Our lab customers throw away a whole plastic box every time they finish a set of pipette tips, and they're tired of it. I want a refillable box of 96 disposable 1250 µL tips, sold full, 500,000 boxes a year. They must be able to put in a fresh set with gloved hands without touching a tip, and see roughly what's left without opening the lid. Full boxes get steamed shut at 121 °C, wiped with ethanol or dilute bleach, and stacked.

The tips are 86 mm long, because customers' methods are set up for that. The pipettes want a socket 7.4 mm across at the mouth, narrowing 0.07 mm per mm for 13 mm, in a collar 8.4 to 8.8 mm across and 9 to 12 mm high. The pipette's cone stops 9 mm down; leave at least 5 mm of air under it at full volume. People use 8- and 12-channel pipettes at 9 mm spacing and push with 26 N per tip. The tips mustn't sink more than 0.6 mm under that, and the box mustn't tip over, with the lid open or shut. The lid should open with one thumb at under 12 N, stay open by itself and keep dust out. Some benches have no room behind the box, so it must also work as a loose cover.

Keep it within 150 x 115 mm on the bench, 125 mm high and 220 g full. Factory cost should stay under €2.50 for a full box. We're a plastics moulder with a clean room: no gluing or welding line, no metalwork, and only a handful of people to put boxes together by hand.

**Design reasoning**

**What the pipette does to the box**

The tips weigh almost nothing; the hand is the load. At 26 N a tip, an 8-channel pipette pushes with 208 N and a 12-channel one with 312 N, for about a second. That force has to reach the bench with no more than 0.6 mm of sink. The other hard case is steam, which softens plastic and relaxes any spring left under load.

I want the refill to be a loaded tray. If the tip deck were one piece with the tub, every refill would throw the tub away or mean handling loose tips. So there are five kinds of moulding: tip, tray, body, lid and base.

All are polypropylene. Polystyrene softens below 121 °C. Polycarbonate is clearer, but it costs more and suffers from repeated steaming. The cost aim settles it, and translucent PP shows the tips well enough. PP can't readily be glued and we have no metalwork, so the box snaps together. PP also creeps when hot, so each snap must rest unloaded once it is home.

**Tip and hole**

The socket is given. Below it the bore narrows gently to 5.6 mm at 60 mm from the mouth, then closes to a 0.8 mm orifice. Full volume stands about 23 mm below the mouth, which leaves 14 mm of air under the cone. The wall is 0.55 mm, thinning to 0.35 mm at the point. At about 0.9 cm³ of plastic a tip weighs 0.8 g, so 96 weigh 78 g.

The barrel measures 7.7 mm where it hangs, so I make the hole 7.9 mm. At 9 mm pitch that leaves 1.1 mm between holes, and this sets the thickness of any rib under the deck. A 0.5 mm conical lead-in at each hole is also the seat. The ends of eight ribs on the collar have the same cone, so a tip centres itself and lifts out freely.

**A deck that doesn't sink**

A plain plate would have to be almost 8 mm thick, even before the holes are cut, to match ribs at every pitch. That is slow to cool and heavy. I use a 1.4 mm deck with a 1.1 mm rib between all columns, 16.6 mm deep at mid span. Between the rows, deep ribs alternate with 4 mm webs.

A full column loads two ribs with 104 N each: 104 × 72 / 8 = 936 N·mm, over a section modulus of about 41 mm³, gives 23 MPa with no help from the deck. PP yields at roughly 30 to 35 MPa, so that is acceptable for a second, but not as a lasting load. A full middle row spreads over eleven ribs at about 28 N each. I estimate 0.4 to 0.5 mm of sink in the two cases. That counts on the deck and the cross ribs: at 2 GPa, a full column would sink its two ribs alone by 0.7 mm.

The ribs end in an unbroken wall under the deck's edge. From there, 1.2 mm webs in the flange carry the force to the body's rim, twelve on each long side.

**Letting go of the tray with gloves on**

The deck stands 8.5 mm above the flange. That height gives room for a spring leaf outside each long wall, hanging from the deck's edge. The leaf is 1 mm thick and carries a push bar at flange level, with a barb below. The barb reaches 1 mm into a window in the body. It sits about 13 mm below the leaf's root and the bar about 9 mm, so 0.7 mm at the bar frees it. Squeezing both bars releases the tray, and the same grip lifts it.

**A lid that opens, or just sits there**

A moulded-in film hinge would be cheapest, but the lid could not then serve as a loose cover. Its rear edge would also stay against the rear push bar. A steel hinge pin is a part we can't make. So the lid has two forked hooks that snap down over 3 mm pins on the body. Each fork's mouth is 2.4 mm.

I put the axis 4 mm below the body's rim and 45.6 mm behind centre. The lid sinks as it swings, and at 120° there is about 14 mm, measured level, between the rear bar and the plane of the lid's rim, enough for a fingertip. A heel on each hook then meets a stop between the pin's cheeks. The lid's weight lies about 46 mm behind the axis, so it stays open.

At the front, two beads on a tongue ride 0.7 mm past the tray's push bar and drop into small eyes; the lid's wall is the spring. One rib at each end snaps 0.7 mm under the flange. The two tray catches are alike, so the lid also fits turned half round, with its hooks hanging free in front. A 1.8 mm curb on the flange centres the lid and laps the seam against dust, except at the catches and the middle of each end. Steam gets in past the catches.

**Standing on the bench**

The body narrows toward its floor so that it leaves the mould, and is 81 mm wide at its feet. A wider foot in the same piece would lock it in a cavity that opens downward. A split cavity would free it, but would leave lines across the clear panels. So the foot is a separate plinth, 135 x 100 mm. The four feet stand in its pockets, and two spring lips snap 0.6 mm into grooves in the body. Sockets under the pockets drain them and take the pips of the box below.

**Moulding and mass**

Everything is injection moulded. The 48 million tips a year justify a 64-cavity clean-room tool. The gate sits on the collar's band, away from the seal, and the 0.05 mm graduation rings strip out without slides. The body needs side slides for its windows and grooves, the tray for its catches, and the lid for its latch, hooks and end ribs. The base needs only two plates.

Body and lid walls are 1.2 mm. At 2 mm they would add about 43 g and break the mass limit.

Nothing is bought in. Assembly is all pushing down: body into base, machine-loaded tray into body until both catches click, then the lid over its pins. Whether a handful of people can keep up with 500,000 a year has to be timed.

**Against the brief**

- Size: met, 135 x 100 x 110.8 mm. The height left room for 8.5 mm between points and floor, clear of condensate.
- Mass: met, about 195 g full.
- Tip length, socket, collar and spacing: met, with a collar 8.65 mm across and 11 mm high.
- Air under the cone: met, 14 mm.
- Sink under 0.6 mm: to be tested; the estimate is close to 0.5 mm. Deck, ribs and body must first be calculated together, and the ribs deepened if the sum passes the limit.
- Tipping: met. The outer row is 31.5 mm from centre and the base reaches 50 mm. The open lid, roughly 25 g, hangs 42 mm beyond the base's edge, against some 90 g at 50 mm even with no tips left.
- Lid under 12 N: to be tested; I estimate 5.5 to 9.9 N, depending on friction. The full box weighs only 2 N, so the other hand must hold it down; the buyer has yet to say if that will do.
- Stays open: met.
- Loose cover: met, but weakly. Turned round, about 3 N should lift its hook side.
- Refill with gloves: to be tested, both the reach behind the rear bar and the squeeze of about 8 N a side.
- Seeing what's left: to be tested by eye through the frosted walls.
- Dust: to be tested; about two thirds of the seam is lapped. The box is not liquid-tight.
- Steam and wiping: PP suits both; deck flatness after repeated cycles is to be tested.
- Stacking: met, with four pips in four sockets.
- Cost: not shown. Resin, machine time, tools and labour have to be added up against €2.50 before tools are ordered. One cheap polymer, no bought parts and push-together assembly serve it.

Some weak spots remain open. A hard pinch on the lid's long sides, from about 26 N, may unlatch it; its front wall or beads must be reworked, still within 12 N at the thumb. The lid's lugs block the front tray bar only up to about 20 N and must be stiffened. The hook's heel has a small contact edge that may bed in, so it needs a broader face. Only weight holds a tip down, though the shut lid lets it rise no more than 7.3 mm.

design.py (build123d, millimetres) builds the pieces and their assembly, and ends with product, the parts list, where each made piece names the folder of its shop programs. Its other words: bodies: what moves as one, the first standing still; joins: how the copies of a body hold; joints: a tree, each at 0 in the pose drawn; after: joints that move first; holds_by: the pair that keeps a setting, or hand, or load; stops: copies that meet at the end of a range; order: each copy with the way it comes from, and how far; show: about six seconds of the product at work; comes_out: pulls right out; limbs: a latch, tab or flap that bends as part of its piece; carries: the load of its use; yearly: how many are made in a year; spec: the ratings, loads, sizes and flows of such a product.

FILE: design.py
"""Box of 96 pipette tips, 1250 uL, 86 mm: base, body, refill tray, hinged lid and tips, all moulded in PP."""
from math import cos, pi, radians, sin, tan

from build123d import *


# Outline that body and lid share at the tray's flange
box_l, box_w, box_r, wall = 118.6, 83.6, 4, 1.2
rib_draft, step_slope = 0.5, 30

# Base
base_l, base_w, base_h, base_r, base_wall, base_draft = 135, 100, 5.5, 10, 1.5, 2
pocket_depth, pocket_play = 2.5, 0.3
lip_l, lip_end_y, lip_mid_y, lip_h, lip_drop = 29, 41.6, 44, 2.2, 0.8
strap_w, strap_t, strap_root_y, strap_z, strap_lean = 6, 1, 35.8, 0.4, 0.25
clip_l, clip_snap, clip_play, clip_slope = 15, 0.6, 0.25, 45
base_rib, base_ribs_x, socket_play = 1, (-25, 25), 0.3

# Body; z from its rim
body_h, body_draft = 75.5, 1
foot_x, foot_y, foot_h, foot_r, foot_draft = 44, 27.5, 2.8, 1, 5
panel_sunk, arch_top, arch_r, arch_splay = 1.5, -10.5, 9, 2
side_arch, end_arch = (44.5, 5), (28, 3.5)  # half width at the shoulder, rise of the crown
side_ribs_x, end_ribs_y, tab_ribs_x = (-35.7, -14.6, 14.6, 35.7), (-19, 0, 19), (-6.4, 6.4)
flute_x, flute_w, flute_sunk = 49, 1.6, 0.4
body_rib, body_rib_out, rib_top, peg_h, peg_slope = 1.2, 1.5, -7, 1.5, 25
window_l, window_top, window_h, window_bead = 21, -2.2, 2.1, 0.7
notch_depth = 0.6
groove_z, groove_h, groove_depth, sprue_d = 0.4, 1.7, 0.9, 3.5

# Hinge. Its axis lies under the body's rim, so that the open lid sinks clear of a finger on the rear catch
hinge_x, hinge_y, hinge_z, pivot_d, lid_swing = 30, 45.6, -4, 3, 120
hook_w, hook_bore, hook_mouth, hook_rib, jaw_t, jaw_l, jaw_gap = 6, 3.3, 2.4, 1.4, 1.3, 6, 1.6
heel_r, heel_angle, stop_l = 8.4, 30, 2
cheek, cheek_gap, cheek_drop = 1.6, hook_w + 0.6, 18

# Tray; z from the underside of its flange
columns, rows, pitch, hole_d = 12, 8, 9, 7.9  # tip hole 1000, pitch 9
seat_h, seat_angle = 0.5, 40  # each hole's lead-in is the seat of its tip
flange_l, flange_w, flange_h, skirt = 119, 84, 3.5, 1.2
deck_l, deck_w, deck_r, deck_h, deck_t, deck_draft, tray_wall = 110.6, 74.6, 2.5, 12, 1.4, 2, 1.2
curb_h, curb_t, curb_play, curb_gap = 1.8, 1.5, 0.2, 44
tray_rib, rib_drop, rib_run, web_h = 1.1, 6, 14, 4
guide_x, guide_y, guide_drop, guide_play, guide_slope = 45, 27, 4.5, 0.25, 35
bridge, bridges_x, bridges_y = 1.2, (18, 24, 30, 40, guide_x, 50), (9, 14, 23, guide_y, 32)  # webs in the flange, from the deck's wall to the body's rim
catch_l, slit, bar_in_y, bar_end_y, bar_mid_y = 22.6, 1, 41.9, 42.8, 43.2
tab_l, tab_y, tab_drop = 20, 39.7, 6.5
leaf_t, leaf_lean, barb_y, barb_z, barb_land, barb_ramp = 1, 3, 41.6, window_top - 0.25, 0.25, 40
eye_x, eye_l, eye_z, eye_h = 3, 3.4, 1.75, 1.3
end_slot_l, end_slot_x = 14, 57.4

# Lid; z from its rim
lid_h, lid_draft, lid_edge_r = 28, 4.5, 1.6
roof_sunk, roof_end_y, roof_mid_y = 1.5, 21.5, 27
end_sunk, end_foot_y, end_crown_r = 1.8, 18.5, 170
recess_l, recess_z, recess_r, recess_sunk = 21.5, 15, 3, 1.5
pip_x, pip_y, pip_d, pip_h = 49, 33, 5.5, 0.8
lid_rib_x, lid_rib_z, lid_rib, lid_rib_out = 42.7, 8.5, 1.4, 0.8
thumb_l, thumb_z, thumb_out = 22.5, 3.4, 2.3
tongue_l, tongue_t, tongue_drop, tongue_rib = 10.5, 1, 3.3, 0.8
bead_l, bead_snap, bead_angle = 2.4, 0.7, 45
lug_x, lug_l, lug_drop = 10, 3.8, 2.2
detent_y, detent_t, detent_in_x, detent_drop, detent_snap, detent_angle = 4.5, 1.6, 56.1, 3.3, 0.7, 52

# Tip; depths from its mouth. Socket and collar: tip 1000
tip_l, collar_h, collar_d, shoulder_d, band_h = 86, 11, 8.65, 8.45, 2
socket_d, socket_taper, socket_depth, lead_in = 7.4, 0.07, 13, 0.5
bore = [(0, socket_d), (socket_depth, socket_d - socket_taper * socket_depth), (60, 5.6), (80, 1.5), (tip_l, 0.8)]
tip_wall, point_wall, collar_ribs, collar_rib = 0.55, 0.35, 8, 1.6
marks_ul, mark_out, mark_h = (1250, 1000, 750, 500, 250), 0.05, 0.6

# Places that follow from the sizes
rim_z = base_h - pocket_depth + body_h
lid_z = rim_z + flange_h
deck_z = rim_z + deck_h
floor_z = foot_h - body_h  # underside of the body's floor, from the rim
panel_foot_y = box_w / 2 - panel_sunk + floor_z * tan(radians(body_draft))
clip_y = panel_foot_y + clip_play  # back of the base's lip
strap_gap = [(clip_y, base_h), (clip_y - strap_lean, strap_z + strap_t, 0.5), (strap_root_y + strap_lean, strap_z + strap_t, 0.5), (strap_root_y, base_h)]
hinge_gap, hook_h = hinge_y - box_w / 2, flange_h - hinge_z  # from the axis to the walls, and up to the lid's rim
plate_z, leaf_z = flange_h - tray_wall, deck_h - deck_t  # undersides of flange and deck
leaf_y = tab_y - leaf_t - leaf_z * tan(radians(leaf_lean))  # inner face of a catch's leaf, at its root
room_l, room_w = (size - 2 * (tray_wall + 0.25) for size in (deck_l, deck_w))  # under the deck
seat_r = hole_d / 2 + seat_h * tan(radians(seat_angle))

DOWN = Plane.XY.rotated((180, 0, 0))
SIDES, ENDS = (0, 180), (90, 270)


def wall_plane(turn, inset, lean):
    """On a wall of the box, y up and z inward. turn: 0 is the front; lean: inward toward the top."""
    half = (box_w if turn in SIDES else box_l) / 2 - inset
    return Plane(Rot(0, 0, turn) * Pos(0, -half, 0) * Rot(90 - lean, 0, 0) * Rot(0, 180, 0))


def bar(section, length, x=0):
    """A section drawn out along x; its corners are (y, z), or (y, z, radius) where they are round."""
    with BuildPart() as part:
        with BuildSketch(Plane.YZ.offset(x)) as outline:
            Polygon(*[corner[:2] for corner in section], align=None)
            for y, z, radius in (corner for corner in section if len(corner) == 3):
                fillet(outline.vertices().sort_by_distance((y, z, 0))[0], radius)
        extrude(amount=length / 2, both=True)
    return part.part


def drafted(plan, plane, height, draft):
    """A plan on a plane, drawn out with draft."""
    with BuildPart() as part:
        with BuildSketch():
            add(plan)
        extrude(amount=height, taper=draft)
    return part.part.moved(plane.location)


def hanging(length, width, x, y, top, foot=0):
    """A drafted rib or core from top down to foot."""
    return Pos(x, y) * drafted(Face.make_rect(length, width), DOWN.offset(-top), top - foot, rib_draft)


def fin(section, thick, z=0):
    """A section (y, z) as a plate across x, thickest at z and drafted up and down from there."""
    with BuildPart() as plate:
        with BuildSketch(Plane.XY.offset(z)):
            Rectangle(thick, base_l)
        extrude(amount=lid_h + 2, both=True, taper=rib_draft)
        add(bar(section, 2 * thick), mode=Mode.INTERSECT)
    return plate.part


def bow(length, back_y, end_y, mid_y):
    """A plan that is straight at the back and bowed outward, on the +y side."""
    with BuildSketch() as plan:
        with BuildLine():
            Polyline((-length / 2, end_y), (-length / 2, back_y), (length / 2, back_y), (length / 2, end_y))
            ThreePointArc((length / 2, end_y), (0, mid_y), (-length / 2, end_y))
        make_face()
    return plan.sketch


def polar(radius, angle):
    """(y, z) about the hinge's axis; the angle runs from straight up toward the back."""
    return radius * sin(radians(angle)), radius * cos(radians(angle))


def base_shape(inset):
    """The plinth with its four pockets: the outside, or the room under it."""
    play, shrink = pocket_play + inset, (rim_z - base_h) * tan(radians(body_draft))
    x0, y0 = (inner - pocket_depth * tan(radians(foot_draft)) - play for inner in (foot_x, foot_y))
    x1, y1 = box_l / 2 - shrink + play, box_w / 2 - shrink + play
    with BuildPart() as shape:
        with BuildSketch():
            RectangleRounded(base_l - 2 * inset, base_w - 2 * inset, base_r - inset)
        extrude(amount=base_h - inset, taper=base_draft)
        fillet(shape.edges().group_by(Axis.Z)[-1], 0.5)
        with BuildSketch(DOWN.offset(inset - base_h)):
            with GridLocations(x0 + x1, y0 + y1, 2, 2):
                RectangleRounded(x1 - x0, y1 - y0, 0.5 + inset)
        extrude(amount=pocket_depth, taper=base_draft, mode=Mode.SUBTRACT)
    return shape.part


def base_clip():
    """The rear lip, sprung on two U-shaped straps. Its barb is ramped both ways, so the body pulls off by hand."""
    top, nose, front = base_h + lip_h, clip_y - clip_play - clip_snap, clip_y + strap_t
    under = rim_z + floor_z + groove_z + 0.1  # just over the edge of the body's groove
    nose_z, root_z = (under + run * tan(radians(clip_slope)) for run in (clip_snap, -clip_play))
    back = strap_root_y - strap_t
    strap = [(back, base_h), (back + strap_lean, strap_z, 1.5), (front - strap_lean, strap_z, 1.5), (front, base_h), *strap_gap]
    barb = [(clip_y, root_z), (nose, nose_z), (nose, nose_z + 0.1), (clip_y - 0.15, top), (clip_y, top)]
    slope = [(clip_y, base_h - lip_drop), (lip_mid_y, base_h - lip_drop), (lip_mid_y, base_h), (lip_end_y, top), (clip_y, top)]
    with BuildPart() as clip:
        with BuildSketch(Plane.XY.offset(base_h - lip_drop)):
            add(bow(lip_l, clip_y, lip_end_y, lip_mid_y - 0.05))
        extrude(amount=lip_h + lip_drop)
        add(bar(slope, lip_l), mode=Mode.INTERSECT)
        add(bar(barb, clip_l))
        with GridLocations(lip_l - strap_w, 0, 2, 1):
            add(fin(strap, strap_w, base_h))
    return clip.part


def sockets():
    """Under the pockets they take the pips of the box below, and drain; the middle one clears the body's sprue."""
    return Locations((0, 0), *GridLocations(2 * pip_x, 2 * pip_y, 2, 2))


def make_base():
    under, socket_r = base_h - base_wall, pip_d / 2 + socket_play
    opening = bow(lip_l + 2 * slit, strap_root_y, lip_end_y + slit, lip_mid_y + slit)
    with BuildPart() as room:
        add(base_shape(base_wall))
        add([hanging(base_rib, base_w, x, 0, under) for x in (-pip_x, *base_ribs_x, pip_x)], mode=Mode.SUBTRACT)
        add([hanging(base_l, base_rib, 0, y, under) for y in (-pip_y, 0, pip_y)], mode=Mode.SUBTRACT)
        with BuildSketch():
            with sockets():
                Circle(socket_r + base_rib)
        extrude(amount=under, taper=-1, mode=Mode.SUBTRACT)
    with BuildPart() as base:
        add(base_shape(0))
        add(room.part, mode=Mode.SUBTRACT)
        with BuildSketch():
            with sockets():
                Circle(socket_r)
        extrude(amount=base_h, taper=1, mode=Mode.SUBTRACT)
        with PolarLocations(0, 2):  # the rear lip is like the front one
            add(drafted(opening, Plane.XY.offset(under), base_wall, 0), mode=Mode.SUBTRACT)
            add(base_clip())
    return base.part


def arch(half, rise, grow):
    """Outline of a sunk panel, open toward the floor."""
    shoulder, foot = arch_top - rise, -body_h - 5
    wide = half + (shoulder - foot) * tan(radians(arch_splay))
    with BuildSketch() as outline:
        with BuildLine():
            Polyline((-half, shoulder), (-wide, foot), (wide, foot), (half, shoulder))
            ThreePointArc((half, shoulder), (0, arch_top), (-half, shoulder))
        make_face()
        fillet(outline.vertices().group_by(Axis.Y)[-1], arch_r)
        offset(amount=0.3 + grow, kind=Kind.INTERSECTION)
    return outline.sketch


def body_shape(inset):
    """The tub with its panels and feet: the outside, or the room in it."""
    with BuildPart() as tub:
        with BuildSketch(DOWN):
            RectangleRounded(box_l - 2 * inset, box_w - 2 * inset, box_r - inset)
        extrude(amount=body_h - inset, taper=body_draft)
        fillet(tub.edges().group_by(Axis.Z)[0], foot_r - inset / 2)
        for turn in SIDES + ENDS:
            with BuildSketch(wall_plane(turn, inset - 0.5, -body_draft)):
                add(arch(*(side_arch if turn in SIDES else end_arch), 0.6 * inset))
            extrude(amount=panel_sunk + 0.5, taper=step_slope, mode=Mode.SUBTRACT)
        with BuildSketch(Plane.XY.offset(inset - body_h)):
            Rectangle(2 * (foot_x + inset), 2 * box_w)
            Rectangle(2 * box_l, 2 * (foot_y + inset))
        extrude(amount=foot_h, taper=foot_draft, mode=Mode.SUBTRACT)
        for turn in SIDES:  # a flute stiffens each corner post
            with BuildSketch(wall_plane(turn, inset - 0.2, -body_draft)):
                with Locations((-flute_x, rib_top + inset / 2), (flute_x, rib_top + inset / 2)):
                    Rectangle(flute_w + inset, body_h, align=(Align.CENTER, Align.MAX))
            extrude(amount=flute_sunk + 0.2, taper=40, mode=Mode.SUBTRACT)
    return tub.part


def wall_ribs(turn, places, top):
    """Ribs that stand on the ledge over a panel."""
    inner = (box_w if turn in SIDES else box_l) / 2 - wall - body_rib_out
    foot = arch_top - side_arch[1] - 2
    with BuildPart() as ribs:
        with BuildSketch(Plane(Rot(0, 0, turn) * Pos(0, inner, foot))):
            with Locations([(x, 0) for x in places]):
                Rectangle(body_rib, 4, align=(Align.CENTER, Align.MIN))
        extrude(amount=top - foot, taper=rib_draft)
    return ribs.part


def hinge_pivot():
    """A pin between two round-backed cheeks, about the hinge's axis. The open lid's heel lies on the wall that ties them."""
    (in_y, in_z), (back, back_z) = (polar(r, heel_angle + lid_swing) for r in (heel_r - stop_l, heel_r))
    root, stop_z = -hinge_gap - panel_sunk - wall, back_z - 3
    outline = [(root, -hinge_z), (back + 0.1, -hinge_z, -hinge_z), (back, stop_z - 1, 2), (root, -cheek_drop)]
    stop = [(in_y - 0.4, in_z), (in_y, in_z), (back, back_z), (back - 0.05, stop_z), (in_y - 0.3, stop_z)]
    with BuildPart() as pivot:
        with GridLocations(cheek_gap + cheek, 0, 2, 1):
            add(fin(outline, cheek))
        add(bar(stop, cheek_gap + cheek))
        Cylinder(pivot_d / 2, cheek_gap + cheek, rotation=(0, 90, 0))
    return pivot.part


def make_body():
    rim_ribs = [wall_ribs(turn, side_ribs_x if turn in SIDES else end_ribs_y, peg_h) for turn in SIDES + ENDS]
    y, z, rise = panel_foot_y + 0.05, floor_z + groove_z, groove_depth * tan(radians(clip_slope))
    groove = [(y, z - 0.05), (y - groove_depth, z + rise - 0.05), (y - groove_depth, z + rise + 0.3), (y, z + groove_h)]  # for the base's barb
    backing = [(y, z), (y - wall - groove_depth, z), (y - wall - groove_depth + 0.05, z + groove_h), (y, z + groove_h + 2)]
    with BuildPart() as room:
        add(body_shape(wall))
        with PolarLocations(0, 2):
            add(bar(backing, clip_l + 3 * wall), mode=Mode.SUBTRACT)
        add(rim_ribs + [wall_ribs(turn, tab_ribs_x, rib_top) for turn in SIDES], mode=Mode.SUBTRACT)
    with BuildPart() as pegs:  # the ribs' ends rise into the tray's flange, which ties the walls
        with BuildSketch():
            Rectangle(box_l - 2 * wall, box_w - 2 * wall)
        extrude(amount=peg_h, taper=peg_slope)
        add(Compound(rim_ribs), mode=Mode.INTERSECT)
    with BuildPart() as body:
        add(body_shape(0))
        with Locations((-hinge_x, hinge_y, hinge_z), (hinge_x, hinge_y, hinge_z)):
            add(hinge_pivot())
        add(room.part, mode=Mode.SUBTRACT)
        add(pegs.part)
        for turn in SIDES:
            with BuildSketch(wall_plane(turn, -0.4, -body_draft)):  # a bead over and under the catch's window
                with Locations((0, window_top - window_h / 2)):
                    Rectangle(window_l, window_h + 2 * window_bead)
            extrude(amount=0.6)
            with BuildSketch(wall_plane(turn, -1, 0)):
                with Locations((0, window_top - window_h / 2)):
                    Rectangle(window_l, window_h)
                Rectangle(catch_l + 2 * slit, 2 * notch_depth)
            extrude(amount=wall + 1.5, mode=Mode.SUBTRACT)
        with PolarLocations(0, 2):
            add(bar(groove, clip_l + slit), mode=Mode.SUBTRACT)
        with BuildSketch(DOWN.offset(-floor_z)):  # the sprue's stub, cut level with the feet
            Circle(sprue_d / 2)
        extrude(amount=foot_h, taper=1)
    return body.part


def leaf_gap(grow=0):
    """The room between the deck's wall and the rear catch's leaf."""
    wall_y = deck_w / 2 - leaf_z * tan(radians(deck_draft))
    section = [(wall_y - 0.1 - grow, 0), (tab_y - leaf_t + grow, 0), (leaf_y + grow, leaf_z + grow, 0.55), (wall_y - grow, leaf_z + grow, 0.55)]
    return bar(section, catch_l) & drafted(Face.make_rect(tab_l + 1.5, base_w), Plane.XY, deck_h, 3.5)


def catch():
    """The rear catch: a leaf that hangs from the deck's edge, outside its wall, with a push bar and, lower down, a barb."""
    top_y, inner = tab_y - deck_h * tan(radians(leaf_lean)), tab_y - leaf_t
    ramp_end = barb_z - barb_land - (barb_y - tab_y) / tan(radians(barb_ramp))
    leaf = [(deck_w / 2 - 1, deck_h), (deck_w / 2 - 1, 0), (inner, 0), (inner + 0.06, -tab_drop), (inner + 0.85, -tab_drop), (tab_y, ramp_end),
            (barb_y, barb_z - barb_land), (barb_y, barb_z), (tab_y, barb_z), (tab_y, 0), (top_y, deck_h, 1.8)]
    slot_l, slot_w, eye_top = tongue_l + slit, bar_in_y - tab_y + 0.15, eye_z + eye_h / 2
    lead = [(bar_in_y - 0.5, eye_top + 0.2), (bar_in_y - 0.05, eye_top + 0.2), (bar_in_y + bead_snap, flange_h), (bar_in_y - 0.5, flange_h)]
    with BuildPart() as head:
        add(fin(leaf, tab_l))
        with BuildSketch():
            add(bow(catch_l, inner, bar_end_y, bar_mid_y))
        extrude(amount=flange_h, taper=rib_draft)
        add([hanging(slot_l, slot_w, 0, bar_in_y - slot_w / 2, flange_h), bar(lead, slot_l)], mode=Mode.SUBTRACT)
        with GridLocations(2 * lug_x, 0, 2, 1):  # pockets for the lid's lugs
            add(hanging(lug_l + 2 * slit, slot_w, 0, bar_in_y - slot_w / 2 + 0.05, flange_h, 1), mode=Mode.SUBTRACT)
        with BuildSketch(Plane.XZ.offset(-bar_in_y + 0.5)):  # eyes for the lid's beads
            with Locations((-eye_x, eye_z), (eye_x, eye_z)):
                Rectangle(eye_l, eye_h)
        extrude(amount=-3, mode=Mode.SUBTRACT)
    return head.part


def hole_places():
    return GridLocations(pitch, pitch, columns, rows)


def deck_rib(room):
    """A rib along y, deepest at mid span."""
    side = [(room / 2 + 0.5, leaf_z), (room / 2 + 0.5, 0), (room / 2, 0), (room / 2 - rib_run, -rib_drop)]
    return fin(side + [(-y, z) for y, z in side[::-1]], tray_rib, leaf_z)


def deck_ribs():
    """A rib between all columns; between the rows, ribs and shallow webs take turns."""
    rib, long_rib, web = deck_rib(room_w), Rot(0, 0, 90) * deck_rib(room_l), hanging(room_l + 1, tray_rib, 0, 0, leaf_z, leaf_z - web_h)
    return ([Pos(pitch * (n - columns / 2), 0) * rib for n in range(1, columns)]
            + [Pos(0, pitch * (n - rows / 2)) * (long_rib if n % 2 else web) for n in range(1, rows)])


def tray_guide(turn):
    """A tapered fin under the flange, which leads the tray into the body."""
    room, box = (room_w, box_w) if turn in SIDES else (room_l, box_l)
    land = box / 2 - wall - guide_play
    section = [(room / 2, 0), (land, 0), (land - 0.05, -wall), (land - (guide_drop - wall) * tan(radians(guide_slope)), -guide_drop), (room / 2 + 0.1, -guide_drop)]
    return fin(section, bridge)


def curb():
    """A low wall inside the lid's rim: it centres the lid, backs its long walls and laps the seam against dust."""
    inset = wall + curb_play
    with BuildPart() as ring:
        with BuildSketch(Plane.XY.offset(flange_h)):
            RectangleRounded(box_l - 2 * inset, box_w - 2 * inset, box_r - inset)
        extrude(amount=curb_h, taper=lid_draft)
        chamfer(ring.edges().group_by(Axis.Z)[-1], 0.6)
        with BuildSketch(DOWN.offset(-flange_h - curb_h)):
            RectangleRounded(box_l - 2 * (inset + curb_t), box_w - 2 * (inset + curb_t), box_r - inset - curb_t)
            Rectangle(flange_l, curb_gap)
        extrude(amount=curb_h, mode=Mode.SUBTRACT)
    return ring.part


def tip_hole():
    """A hole with its seat, from the deck's top."""
    with BuildPart() as pin:
        with BuildSketch(Plane.XZ):
            Polygon((0, 0), (seat_r, 0), (hole_d / 2, -seat_h), (hole_d / 2 - 0.01, -deck_t), (0, -deck_t), align=None)
        revolve(axis=Axis.Z)
    return pin.part


def make_tray():
    opening = catch_l + 2 * slit
    with BuildPart() as tray:
        with BuildSketch():
            RectangleRounded(flange_l, flange_w, box_r + 0.2)
        extrude(amount=flange_h, taper=1)
        add(curb())
        with BuildSketch():  # the flange is cored from below, and walled off beside the catches
            RectangleRounded(flange_l - 2 * skirt, flange_w - 2 * skirt, box_r - skirt)
            RectangleRounded(deck_l, deck_w, deck_r, mode=Mode.SUBTRACT)
            Rectangle(opening + 2 * tray_rib, flange_w, mode=Mode.SUBTRACT)
            with Locations([(side * x, 0) for x in bridges_x for side in (-1, 1)]):
                Rectangle(bridge, flange_w, mode=Mode.SUBTRACT)
            with Locations([(0, side * y) for y in bridges_y for side in (-1, 1)]):
                Rectangle(flange_l, bridge, mode=Mode.SUBTRACT)
        extrude(amount=plate_z, taper=1, mode=Mode.SUBTRACT)
        Box(opening, base_w, 2 * deck_h, mode=Mode.SUBTRACT)
        with Locations((0, 0, plate_z)):  # a slot in each end for the lid's detents
            Box(2 * end_slot_x, end_slot_l, 2 * plate_z, mode=Mode.SUBTRACT)
        with BuildSketch():
            RectangleRounded(deck_l, deck_w, deck_r)
        extrude(amount=deck_h, taper=deck_draft)
        with BuildSketch():
            RectangleRounded(room_l, room_w, deck_r - tray_wall)
        extrude(amount=leaf_z, taper=rib_draft, mode=Mode.SUBTRACT)
        with PolarLocations(0, 2):  # the rear catch is like the front one
            add(catch())
            add(leaf_gap(), mode=Mode.SUBTRACT)
        add(deck_ribs())
        add([Rot(0, 0, turn) * Pos(side * (guide_x if turn in SIDES else guide_y), 0) * tray_guide(turn) for turn in SIDES + ENDS for side in (-1, 1)])
        with Locations((0, 0, deck_h)), hole_places():
            add(tip_hole(), mode=Mode.SUBTRACT)
    return tray.part


def lid_shape(inset):
    """The lid with its sunk roof, crowned end panels and recesses: the outside, or the room in it."""
    grow, reach = 0.3 + 0.6 * inset, lid_h + 5
    end_top_y = end_foot_y + (roof_end_y - end_foot_y) * reach / lid_h
    with BuildSketch() as roof:
        add(bow(box_l + 4, 0, roof_end_y - 0.8 + grow, roof_mid_y + grow))
        mirror(about=Plane.XZ)
    with BuildPart() as end:
        with BuildSketch(Plane.XY.offset(-0.5)):
            Polygon((-end_foot_y - grow, -2), (end_foot_y + grow, -2), (end_top_y + grow, reach), (-end_top_y - grow, reach), align=None)
        extrude(amount=end_sunk + 0.5, taper=step_slope)
        with Locations((0, 0, end_crown_r + 0.1)):
            Cylinder(end_crown_r, 3 * reach, rotation=(90, 0, 0), mode=Mode.SUBTRACT)
    with BuildPart() as hood:
        with BuildSketch():
            RectangleRounded(box_l - 2 * inset, box_w - 2 * inset, box_r - inset)
        extrude(amount=lid_h - inset, taper=lid_draft)
        fillet(hood.edges().group_by(Axis.Z)[-1], lid_edge_r - inset)
        add(drafted(roof.sketch, DOWN.offset(inset - lid_h - 0.5), roof_sunk + 0.5, step_slope), mode=Mode.SUBTRACT)
        add([wall_plane(turn, inset, lid_draft) * end.part for turn in ENDS], mode=Mode.SUBTRACT)
        for turn in SIDES:
            with BuildSketch(wall_plane(turn, inset - 0.5, lid_draft)):
                with Locations((0, recess_z - grow)):
                    RectangleRounded(recess_l + 2 * grow, lid_h, recess_r + grow, align=(Align.CENTER, Align.MIN))
            extrude(amount=recess_sunk + 0.5, taper=step_slope, mode=Mode.SUBTRACT)
        with BuildSketch(Plane.XY.offset(lid_h - inset)):
            with GridLocations(2 * pip_x, 2 * pip_y, 2, 2):
                Circle((pip_d - 1.5 * inset) / 2)
        extrude(amount=pip_h, taper=15)
    return hood.part


def hinge_hook():
    """A fork about the hinge's axis, open downward. The thin front jaw snaps over the pin; the thick rear one bears the heel's leverage."""
    r, lip, (heel_y, heel_z) = hook_bore / 2, hook_mouth / 2, polar(heel_r, heel_angle)
    front, wall_y, rib_h = -r - jaw_t, -hinge_gap - 0.6, lid_h - lid_edge_r
    top_y = wall_y - rib_h * tan(radians(lid_draft))
    outline = [(front, hook_h), (front, -lip), (-2.2, -2.4), (-lip, -1.35), (-lip, 0), (lip, 0), (lip, -1.35), (2.2, -2.4), (heel_y, 0, 3),
               polar(heel_r - stop_l - 0.6, heel_angle), (heel_y, heel_z), (heel_y, hook_h), (wall_y, hook_h + 2.5), (wall_y, hook_h)]
    gusset = [(wall_y, hook_h), (heel_y, hook_h), (top_y + 2, hook_h + rib_h - 1), (top_y, hook_h + rib_h)]
    with BuildPart() as hook:
        add([fin(outline, hook_w, hook_h), fin(gusset, hook_rib, hook_h)])
        with BuildSketch(Plane.YZ):
            Circle(r)
            with Locations((jaw_gap / 2 - r, jaw_l / 2)):
                SlotCenterToCenter(jaw_l, jaw_gap, rotation=90)
        extrude(amount=hook_w, both=True, mode=Mode.SUBTRACT)
    return hook.part


def lid_detent():
    """A rib of the end wall, drawn along +y. Its foot snaps under the tray's flange, whichever way round the lid is put on."""
    outer, nose, ledge = end_slot_x - 0.2, end_slot_x + detent_snap, plate_z - flange_h - 0.05
    nose_z, wall_x = ledge - detent_snap / tan(radians(detent_angle)), box_l / 2 - wall / 2
    top = lid_h - roof_sunk - wall
    section = [(detent_in_x, 0), (detent_in_x + 0.05, -detent_drop), (detent_in_x + 0.6, -detent_drop), (nose, nose_z - 0.1), (nose, nose_z),
               (outer, ledge + 0.2 / tan(radians(detent_angle))), (outer, 0), (wall_x, 0), (wall_x - top * tan(radians(lid_draft)), top), (detent_in_x - 0.2, top)]
    return fin(section, detent_t, top)


def make_lid():
    y = -box_w / 2
    with BuildSketch() as ribs:
        with Locations((-lid_rib_x, lid_rib_z), (lid_rib_x, lid_rib_z)):
            Rectangle(lid_rib, lid_h, align=(Align.CENTER, Align.MIN))
    with BuildPart() as room:
        add(lid_shape(wall))
        add([drafted(ribs.sketch, wall_plane(turn, wall - 0.6, lid_draft), lid_rib_out + 0.6, 10) for turn in SIDES], mode=Mode.SUBTRACT)
    with BuildPart() as thumb:
        with BuildSketch():
            with BuildLine():
                ThreePointArc((-thumb_l / 2 - 0.5, 0), (0, -thumb_out - 0.3), (thumb_l / 2 + 0.5, 0))
                Line((-thumb_l / 2 - 0.5, 0), (thumb_l / 2 + 0.5, 0))
            make_face()
        revolve(axis=Axis.X, revolution_arc=-95)
    nose, ledge = -bar_in_y - bead_snap, eye_z + eye_h / 2 - flange_h - 0.05
    nose_z, heel_z = (ledge + run / tan(radians(bead_angle)) for run in (-bead_snap, bar_in_y + y))
    bead = [(y, nose_z - 0.55), (nose, nose_z - 0.05), (nose, nose_z), (y, heel_z)]
    tongue, lug = ([(y, 0), (y, 0.5 - drop), (y + 0.5, -drop), (y + tongue_t - 0.05, -drop), (y + tongue_t, 0)] for drop in (tongue_drop, lug_drop))
    brace = [(y, 0), (y - 0.4, 0), (y - 0.4, thumb_z), (y + 0.5, thumb_z)]
    with BuildPart() as lid:
        add(lid_shape(0))
        add(room.part, mode=Mode.SUBTRACT)
        with Locations((0, y + 0.55, thumb_z)):
            add(thumb.part)
        add([fin(tongue, tongue_l)] + [bar(bead, bead_l, x) for x in (-eye_x, eye_x)])  # the latch; the wall is its spring
        add([bar(brace, tongue_rib, x) for x in (-tongue_l / 2, 0, tongue_l / 2)])
        with GridLocations(2 * lug_x, 0, 2, 1):  # lugs keep the front catch from being pressed in
            add(fin(lug, lug_l))
        add([Pos(0, detent_y) * Rot(0, 0, turn) * lid_detent() for turn in ENDS])
        with Locations((-hinge_x, hinge_y, -hook_h), (hinge_x, hinge_y, -hook_h)):
            add(hinge_hook())
    return lid.part


def bore_r(depth):
    (a, da), (b, db) = next(pair for pair in zip(bore, bore[1:]) if depth <= pair[1][0])
    return (da + (db - da) * (depth - a) / (b - a)) / 2


def level(microlitres, step=0.01):
    """Depth below the mouth at which the tip holds this volume."""
    depth = tip_l
    while microlitres > 0:
        microlitres -= pi * bore_r(depth - step / 2) ** 2 * step
        depth -= step
    return round(depth, 1)


def turned(outline):
    """A solid about the tip's axis, from (radius, depth) pairs that run from mouth to point."""
    with BuildPart() as solid:
        with BuildSketch(Plane.XZ):
            Polygon(*[(r, collar_h - depth) for r, depth in [(0, outline[0][1]), *outline, (0, outline[-1][1])]], align=None)
        revolve(axis=Axis.Z)
    return solid.part


def tip_bore():
    return turned([(socket_d / 2 + 0.15, 0), (bore_r(lead_in), lead_in), *[(d / 2, depth) for depth, d in bore[1:]]])


def make_tip():
    """Origin level with the deck. The collar's ribs end in the cone of the seat; each graduation is a fine ring."""
    rings = [(level(volume) + step * mark_h / 2, mark_out * (step == 0)) for volume in marks_ul for step in (-1, 0, 1)]
    barrel = [(bore_r(depth) + tip_wall + out, depth) for depth, out in sorted(rings + [(band_h, 0)] + [(depth, 0) for depth, _ in bore[1:-1]])]
    shoulder = [(r, collar_h + (seat_r - r) / tan(radians(seat_angle))) for r in (shoulder_d / 2, socket_d / 2)]
    band = (collar_d / 2 - 0.02, band_h)
    with BuildPart() as tip:
        with PolarLocations(0, collar_ribs // 2, 180 / collar_ribs, 180):
            add(hanging(2 * collar_d, collar_rib, 0, 0, collar_h - band_h, -deck_t))
        add(turned([band, *shoulder]), mode=Mode.INTERSECT)
        add(turned([(collar_d / 2, 0), band, *barrel, (bore_r(tip_l) + point_wall, tip_l)]))
        add(tip_bore(), mode=Mode.SUBTRACT)
    return tip.part


if __name__ == "__main__":
    tip = make_tip()
    assembly = Compound(children=[
        Location() * make_base(),  # Base-1
        Location((0, 0, rim_z)) * make_body(),  # Body-1
        Location((0, 0, rim_z)) * make_tray(),  # Tray-1
        Location((0, 0, lid_z)) * make_lid(),  # Lid-1
        *[Location((0, 0, deck_z)) * place * tip for place in hole_places()],  # Tip
    ])

tips = [f"Tip-{n + 1}" for n in range(columns * rows)]
batches = [[t for n, t in enumerate(tips) if (n // rows + n) % 2 == odd] for odd in (0, 1)]  # the loader fills every other hole at a time
picked = tips[-rows]  # the one that the pipette takes
tip_push = 26  # newtons that seat one tip
catch_swing = 7.5
tip_lift, tray_lift = tip_l - collar_h + 2, 70
mouth = [pitch * (columns - 1) / 2, -pitch * (rows - 1) / 2, deck_z + collar_h]
front_bar, rear_bar = ([0, side * bar_mid_y, rim_z + eye_z] for side in (-1, 1))
hinge_at = [0, hinge_y, rim_z + hinge_z]
thumb = [0, -box_w / 2 - 0.75 * thumb_out, lid_z + thumb_z]
catches = [{"name": name, "of": "Tray-1", "at": [0, side * leaf_y, rim_z + leaf_z], "axis": [-side, 0, 0], "range": [0, catch_swing], "after": {"lid": lid_swing},
            "box": [[-(catch_l + slit) / 2, min(side * (leaf_y - 0.6), side * hinge_y), -tab_drop - 1], [(catch_l + slit) / 2, max(side * (leaf_y - 0.6), side * hinge_y), leaf_z - 0.6]]}
           for name, side in (("front catch", -1), ("rear catch", 1))]  # pressed with the lid open; shut, its lugs block the front one and its hinge holds the tray's rear down
product = {
    "name": "Box of 96 pipette tips, 1250 uL",
    "yearly": 500000,
    "pieces": {
        "Base": {"folder": "base", "material": "PP", "finish": "#b9c0c4 plastic"},
        "Body": {"folder": "body", "material": "PP", "finish": "clear frosted plastic"},
        "Tray": {"folder": "tray", "material": "PP", "finish": "#5a2470 plastic"},  # a stiff, nucleated homopolymer
        "Lid": {"folder": "lid", "material": "PP", "finish": "clear frosted plastic"},
        "Tip": {"folder": "tip", "material": "PP medical", "finish": "translucent white plastic"},  # unpigmented and milky clear
    },
    "bodies": {"box": ["Base-1", "Body-1"], "tray": ["Tray-1"] + [t for t in tips if t != picked], "lid": ["Lid-1"], "tip": [picked]},
    "joins": [["Body-1", "Base-1", "snap"], ["Lid-1", "Body-1", "snap"]] + [[t, "Tray-1", "rests"] for t in tips if t != picked],
    "joints": [
        # Latch and detents hold the lid shut, its weight holds it open. It pulls off the pins by hand; turned half round,
        # it is a push-on lid that the same latch and detents hold. Only the hinge is listed
        {"name": "lid", "type": "hinge", "on": "box", "moves": "lid", "at": hinge_at, "axis": [-1, 0, 0], "range": [0, lid_swing], "holds_by": ["Lid-1", "front catch"]},
        # At 0 the barbs lock the tray in the body's windows; the pinch on both bars frees it and lifts it
        {"name": "tray", "type": "slide", "on": "box", "moves": "tray", "at": [0, 0, rim_z], "axis": [0, 0, 1], "range": [0, tray_lift], "comes_out": True, "holds_by": "hand",
         "after": {"lid": lid_swing, "front catch": catch_swing, "rear catch": catch_swing}},
        {"name": "tip", "type": "slide", "on": "tray", "moves": "tip", "at": mouth, "axis": [0, 0, 1],
         "range": [0, tip_lift], "comes_out": True, "after": {"lid": lid_swing}},
    ],
    "limbs": catches,
    "stops": [{"joint": "lid", "at": 0, "between": ["Lid-1", "Tray-1"]}, {"joint": "lid", "at": lid_swing, "between": ["Lid-1", "Body-1"]},
              {"joint": "tray", "at": 0, "between": ["Tray-1", "Body-1"]}, {"joint": "tip", "at": 0, "between": [picked, "Tray-1"]}],
    "order": [{"put": ["Base-1"]}, {"put": ["Body-1"], "from": [0, 0, 1], "travel": 10},
              {"group": "loaded tray", "steps": [{"put": ["Tray-1"]}] + [{"put": batch, "from": [0, 0, 1], "travel": 80} for batch in batches]},
              {"put": ["@loaded tray"], "from": [0, 0, 1], "travel": tray_lift},
              {"put": ["Lid-1"], "from": [0, 0, 1], "travel": 35}],
    "show": [{"move": {"lid": lid_swing}, "seconds": 1.5}, {"move": {"tip": tip_lift}, "seconds": 1.5}, {"move": {"tip": 0}, "seconds": 1.5}, {"move": {"lid": 0}, "seconds": 1.5}],
    # The push of an 8-channel pipette on a middle column, or of a 12-channel one on a middle row; for a second and not lasting
    "carries": [{"on": line, "newtons": tip_push * len(line)} for line in (tips[rows * columns // 2:][:rows], tips[rows // 2::rows])],
    "spec": {
        "size": [base_l, base_w, lid_z + lid_h + pip_h], "grams": 195,
        "mates": [[picked, "tip 1000"], ["Tray-1", "tip hole 1000"], ["Tray-1", "pitch 9"]],
        "wetted": [picked], "meets": ["water", "ethanol", "bleach", "autoclave"], "range_c": [4, 121],
        "acts": [
            {"act": "lid open", "joint": "lid", "from": 0, "to": lid_swing, "grip": "Lid-1", "at": thumb, "hold": "Body-1", "by": [["Lid-1", "front catch"], ["Lid-1", "Tray-1"]],
             "curve": [[0, 0], [0.8, 7], [1.3, 2], [2, 0.1], [60, 0], [lid_swing, -0.1]], "source": "worked"},
            {"act": "tip on", "mate": "tip cone 1000", "grip": picked, "at": mouth, "hold": "Base-1", "by": ["the cone stretches the collar"],
             "curve": [[0, 0], [8.6, 0], [8.9, tip_push]], "source": "worked"},
            {"act": "tip from hole", "joint": "tip", "from": 0, "to": tip_lift, "grip": picked, "at": [mouth[0], mouth[1] - collar_d / 2, mouth[2] - band_h], "hold": "Base-1", "by": [],
             "curve": [[0, 0.01], [tip_lift, 0.01]], "source": "worked"},
            {"act": "tip eject", "mate": "tip cone 1000", "grip": picked, "at": mouth, "by": ["friction of the collar on the cone"],
             "curve": [[0, 0], [0.05, 16], [0.3, 0], [4, 0]], "source": "worked"},
            {"act": "press front catch", "joint": "front catch", "from": 0, "to": catch_swing, "grip": "Tray-1", "at": front_bar, "hold": "Body-1",
             "by": ["front catch"], "curve": [[0, 0], [catch_swing, 8]], "source": "worked"},
            {"act": "press rear catch", "joint": "rear catch", "from": 0, "to": catch_swing, "grip": "Tray-1", "at": rear_bar, "hold": "Body-1",
             "by": ["rear catch"], "curve": [[0, 0], [catch_swing, 8]], "source": "worked"},
            {"act": "lift tray out by the squeezed bars", "joint": "tray", "from": 0, "to": tray_lift, "grip": "Tray-1", "at": front_bar, "hold": "Body-1", "by": [],
             "curve": [[0, 1.1], [tray_lift, 1.1]], "source": "worked"},
            {"act": "lower new tray by the squeezed bars", "joint": "tray", "from": tray_lift, "to": 0, "grip": "Tray-1", "at": front_bar, "hold": "Body-1", "by": [],
             "curve": [[tray_lift, -1.1], [0, -1.1]], "source": "worked"},
            {"act": "lid close", "joint": "lid", "from": lid_swing, "to": 0, "grip": "Lid-1", "at": [0, -pip_y, lid_z + lid_h], "hold": "Body-1", "by": [["Lid-1", "front catch"], ["Lid-1", "Tray-1"]],
             "curve": [[lid_swing, 0.1], [60, 0], [3.6, -0.1], [2.6, 2], [2.3, 0.3], [1.4, 0.3], [0.7, 3.5], [0.5, -1.5], [0, 0]], "source": "worked"},
        ],
    },
}
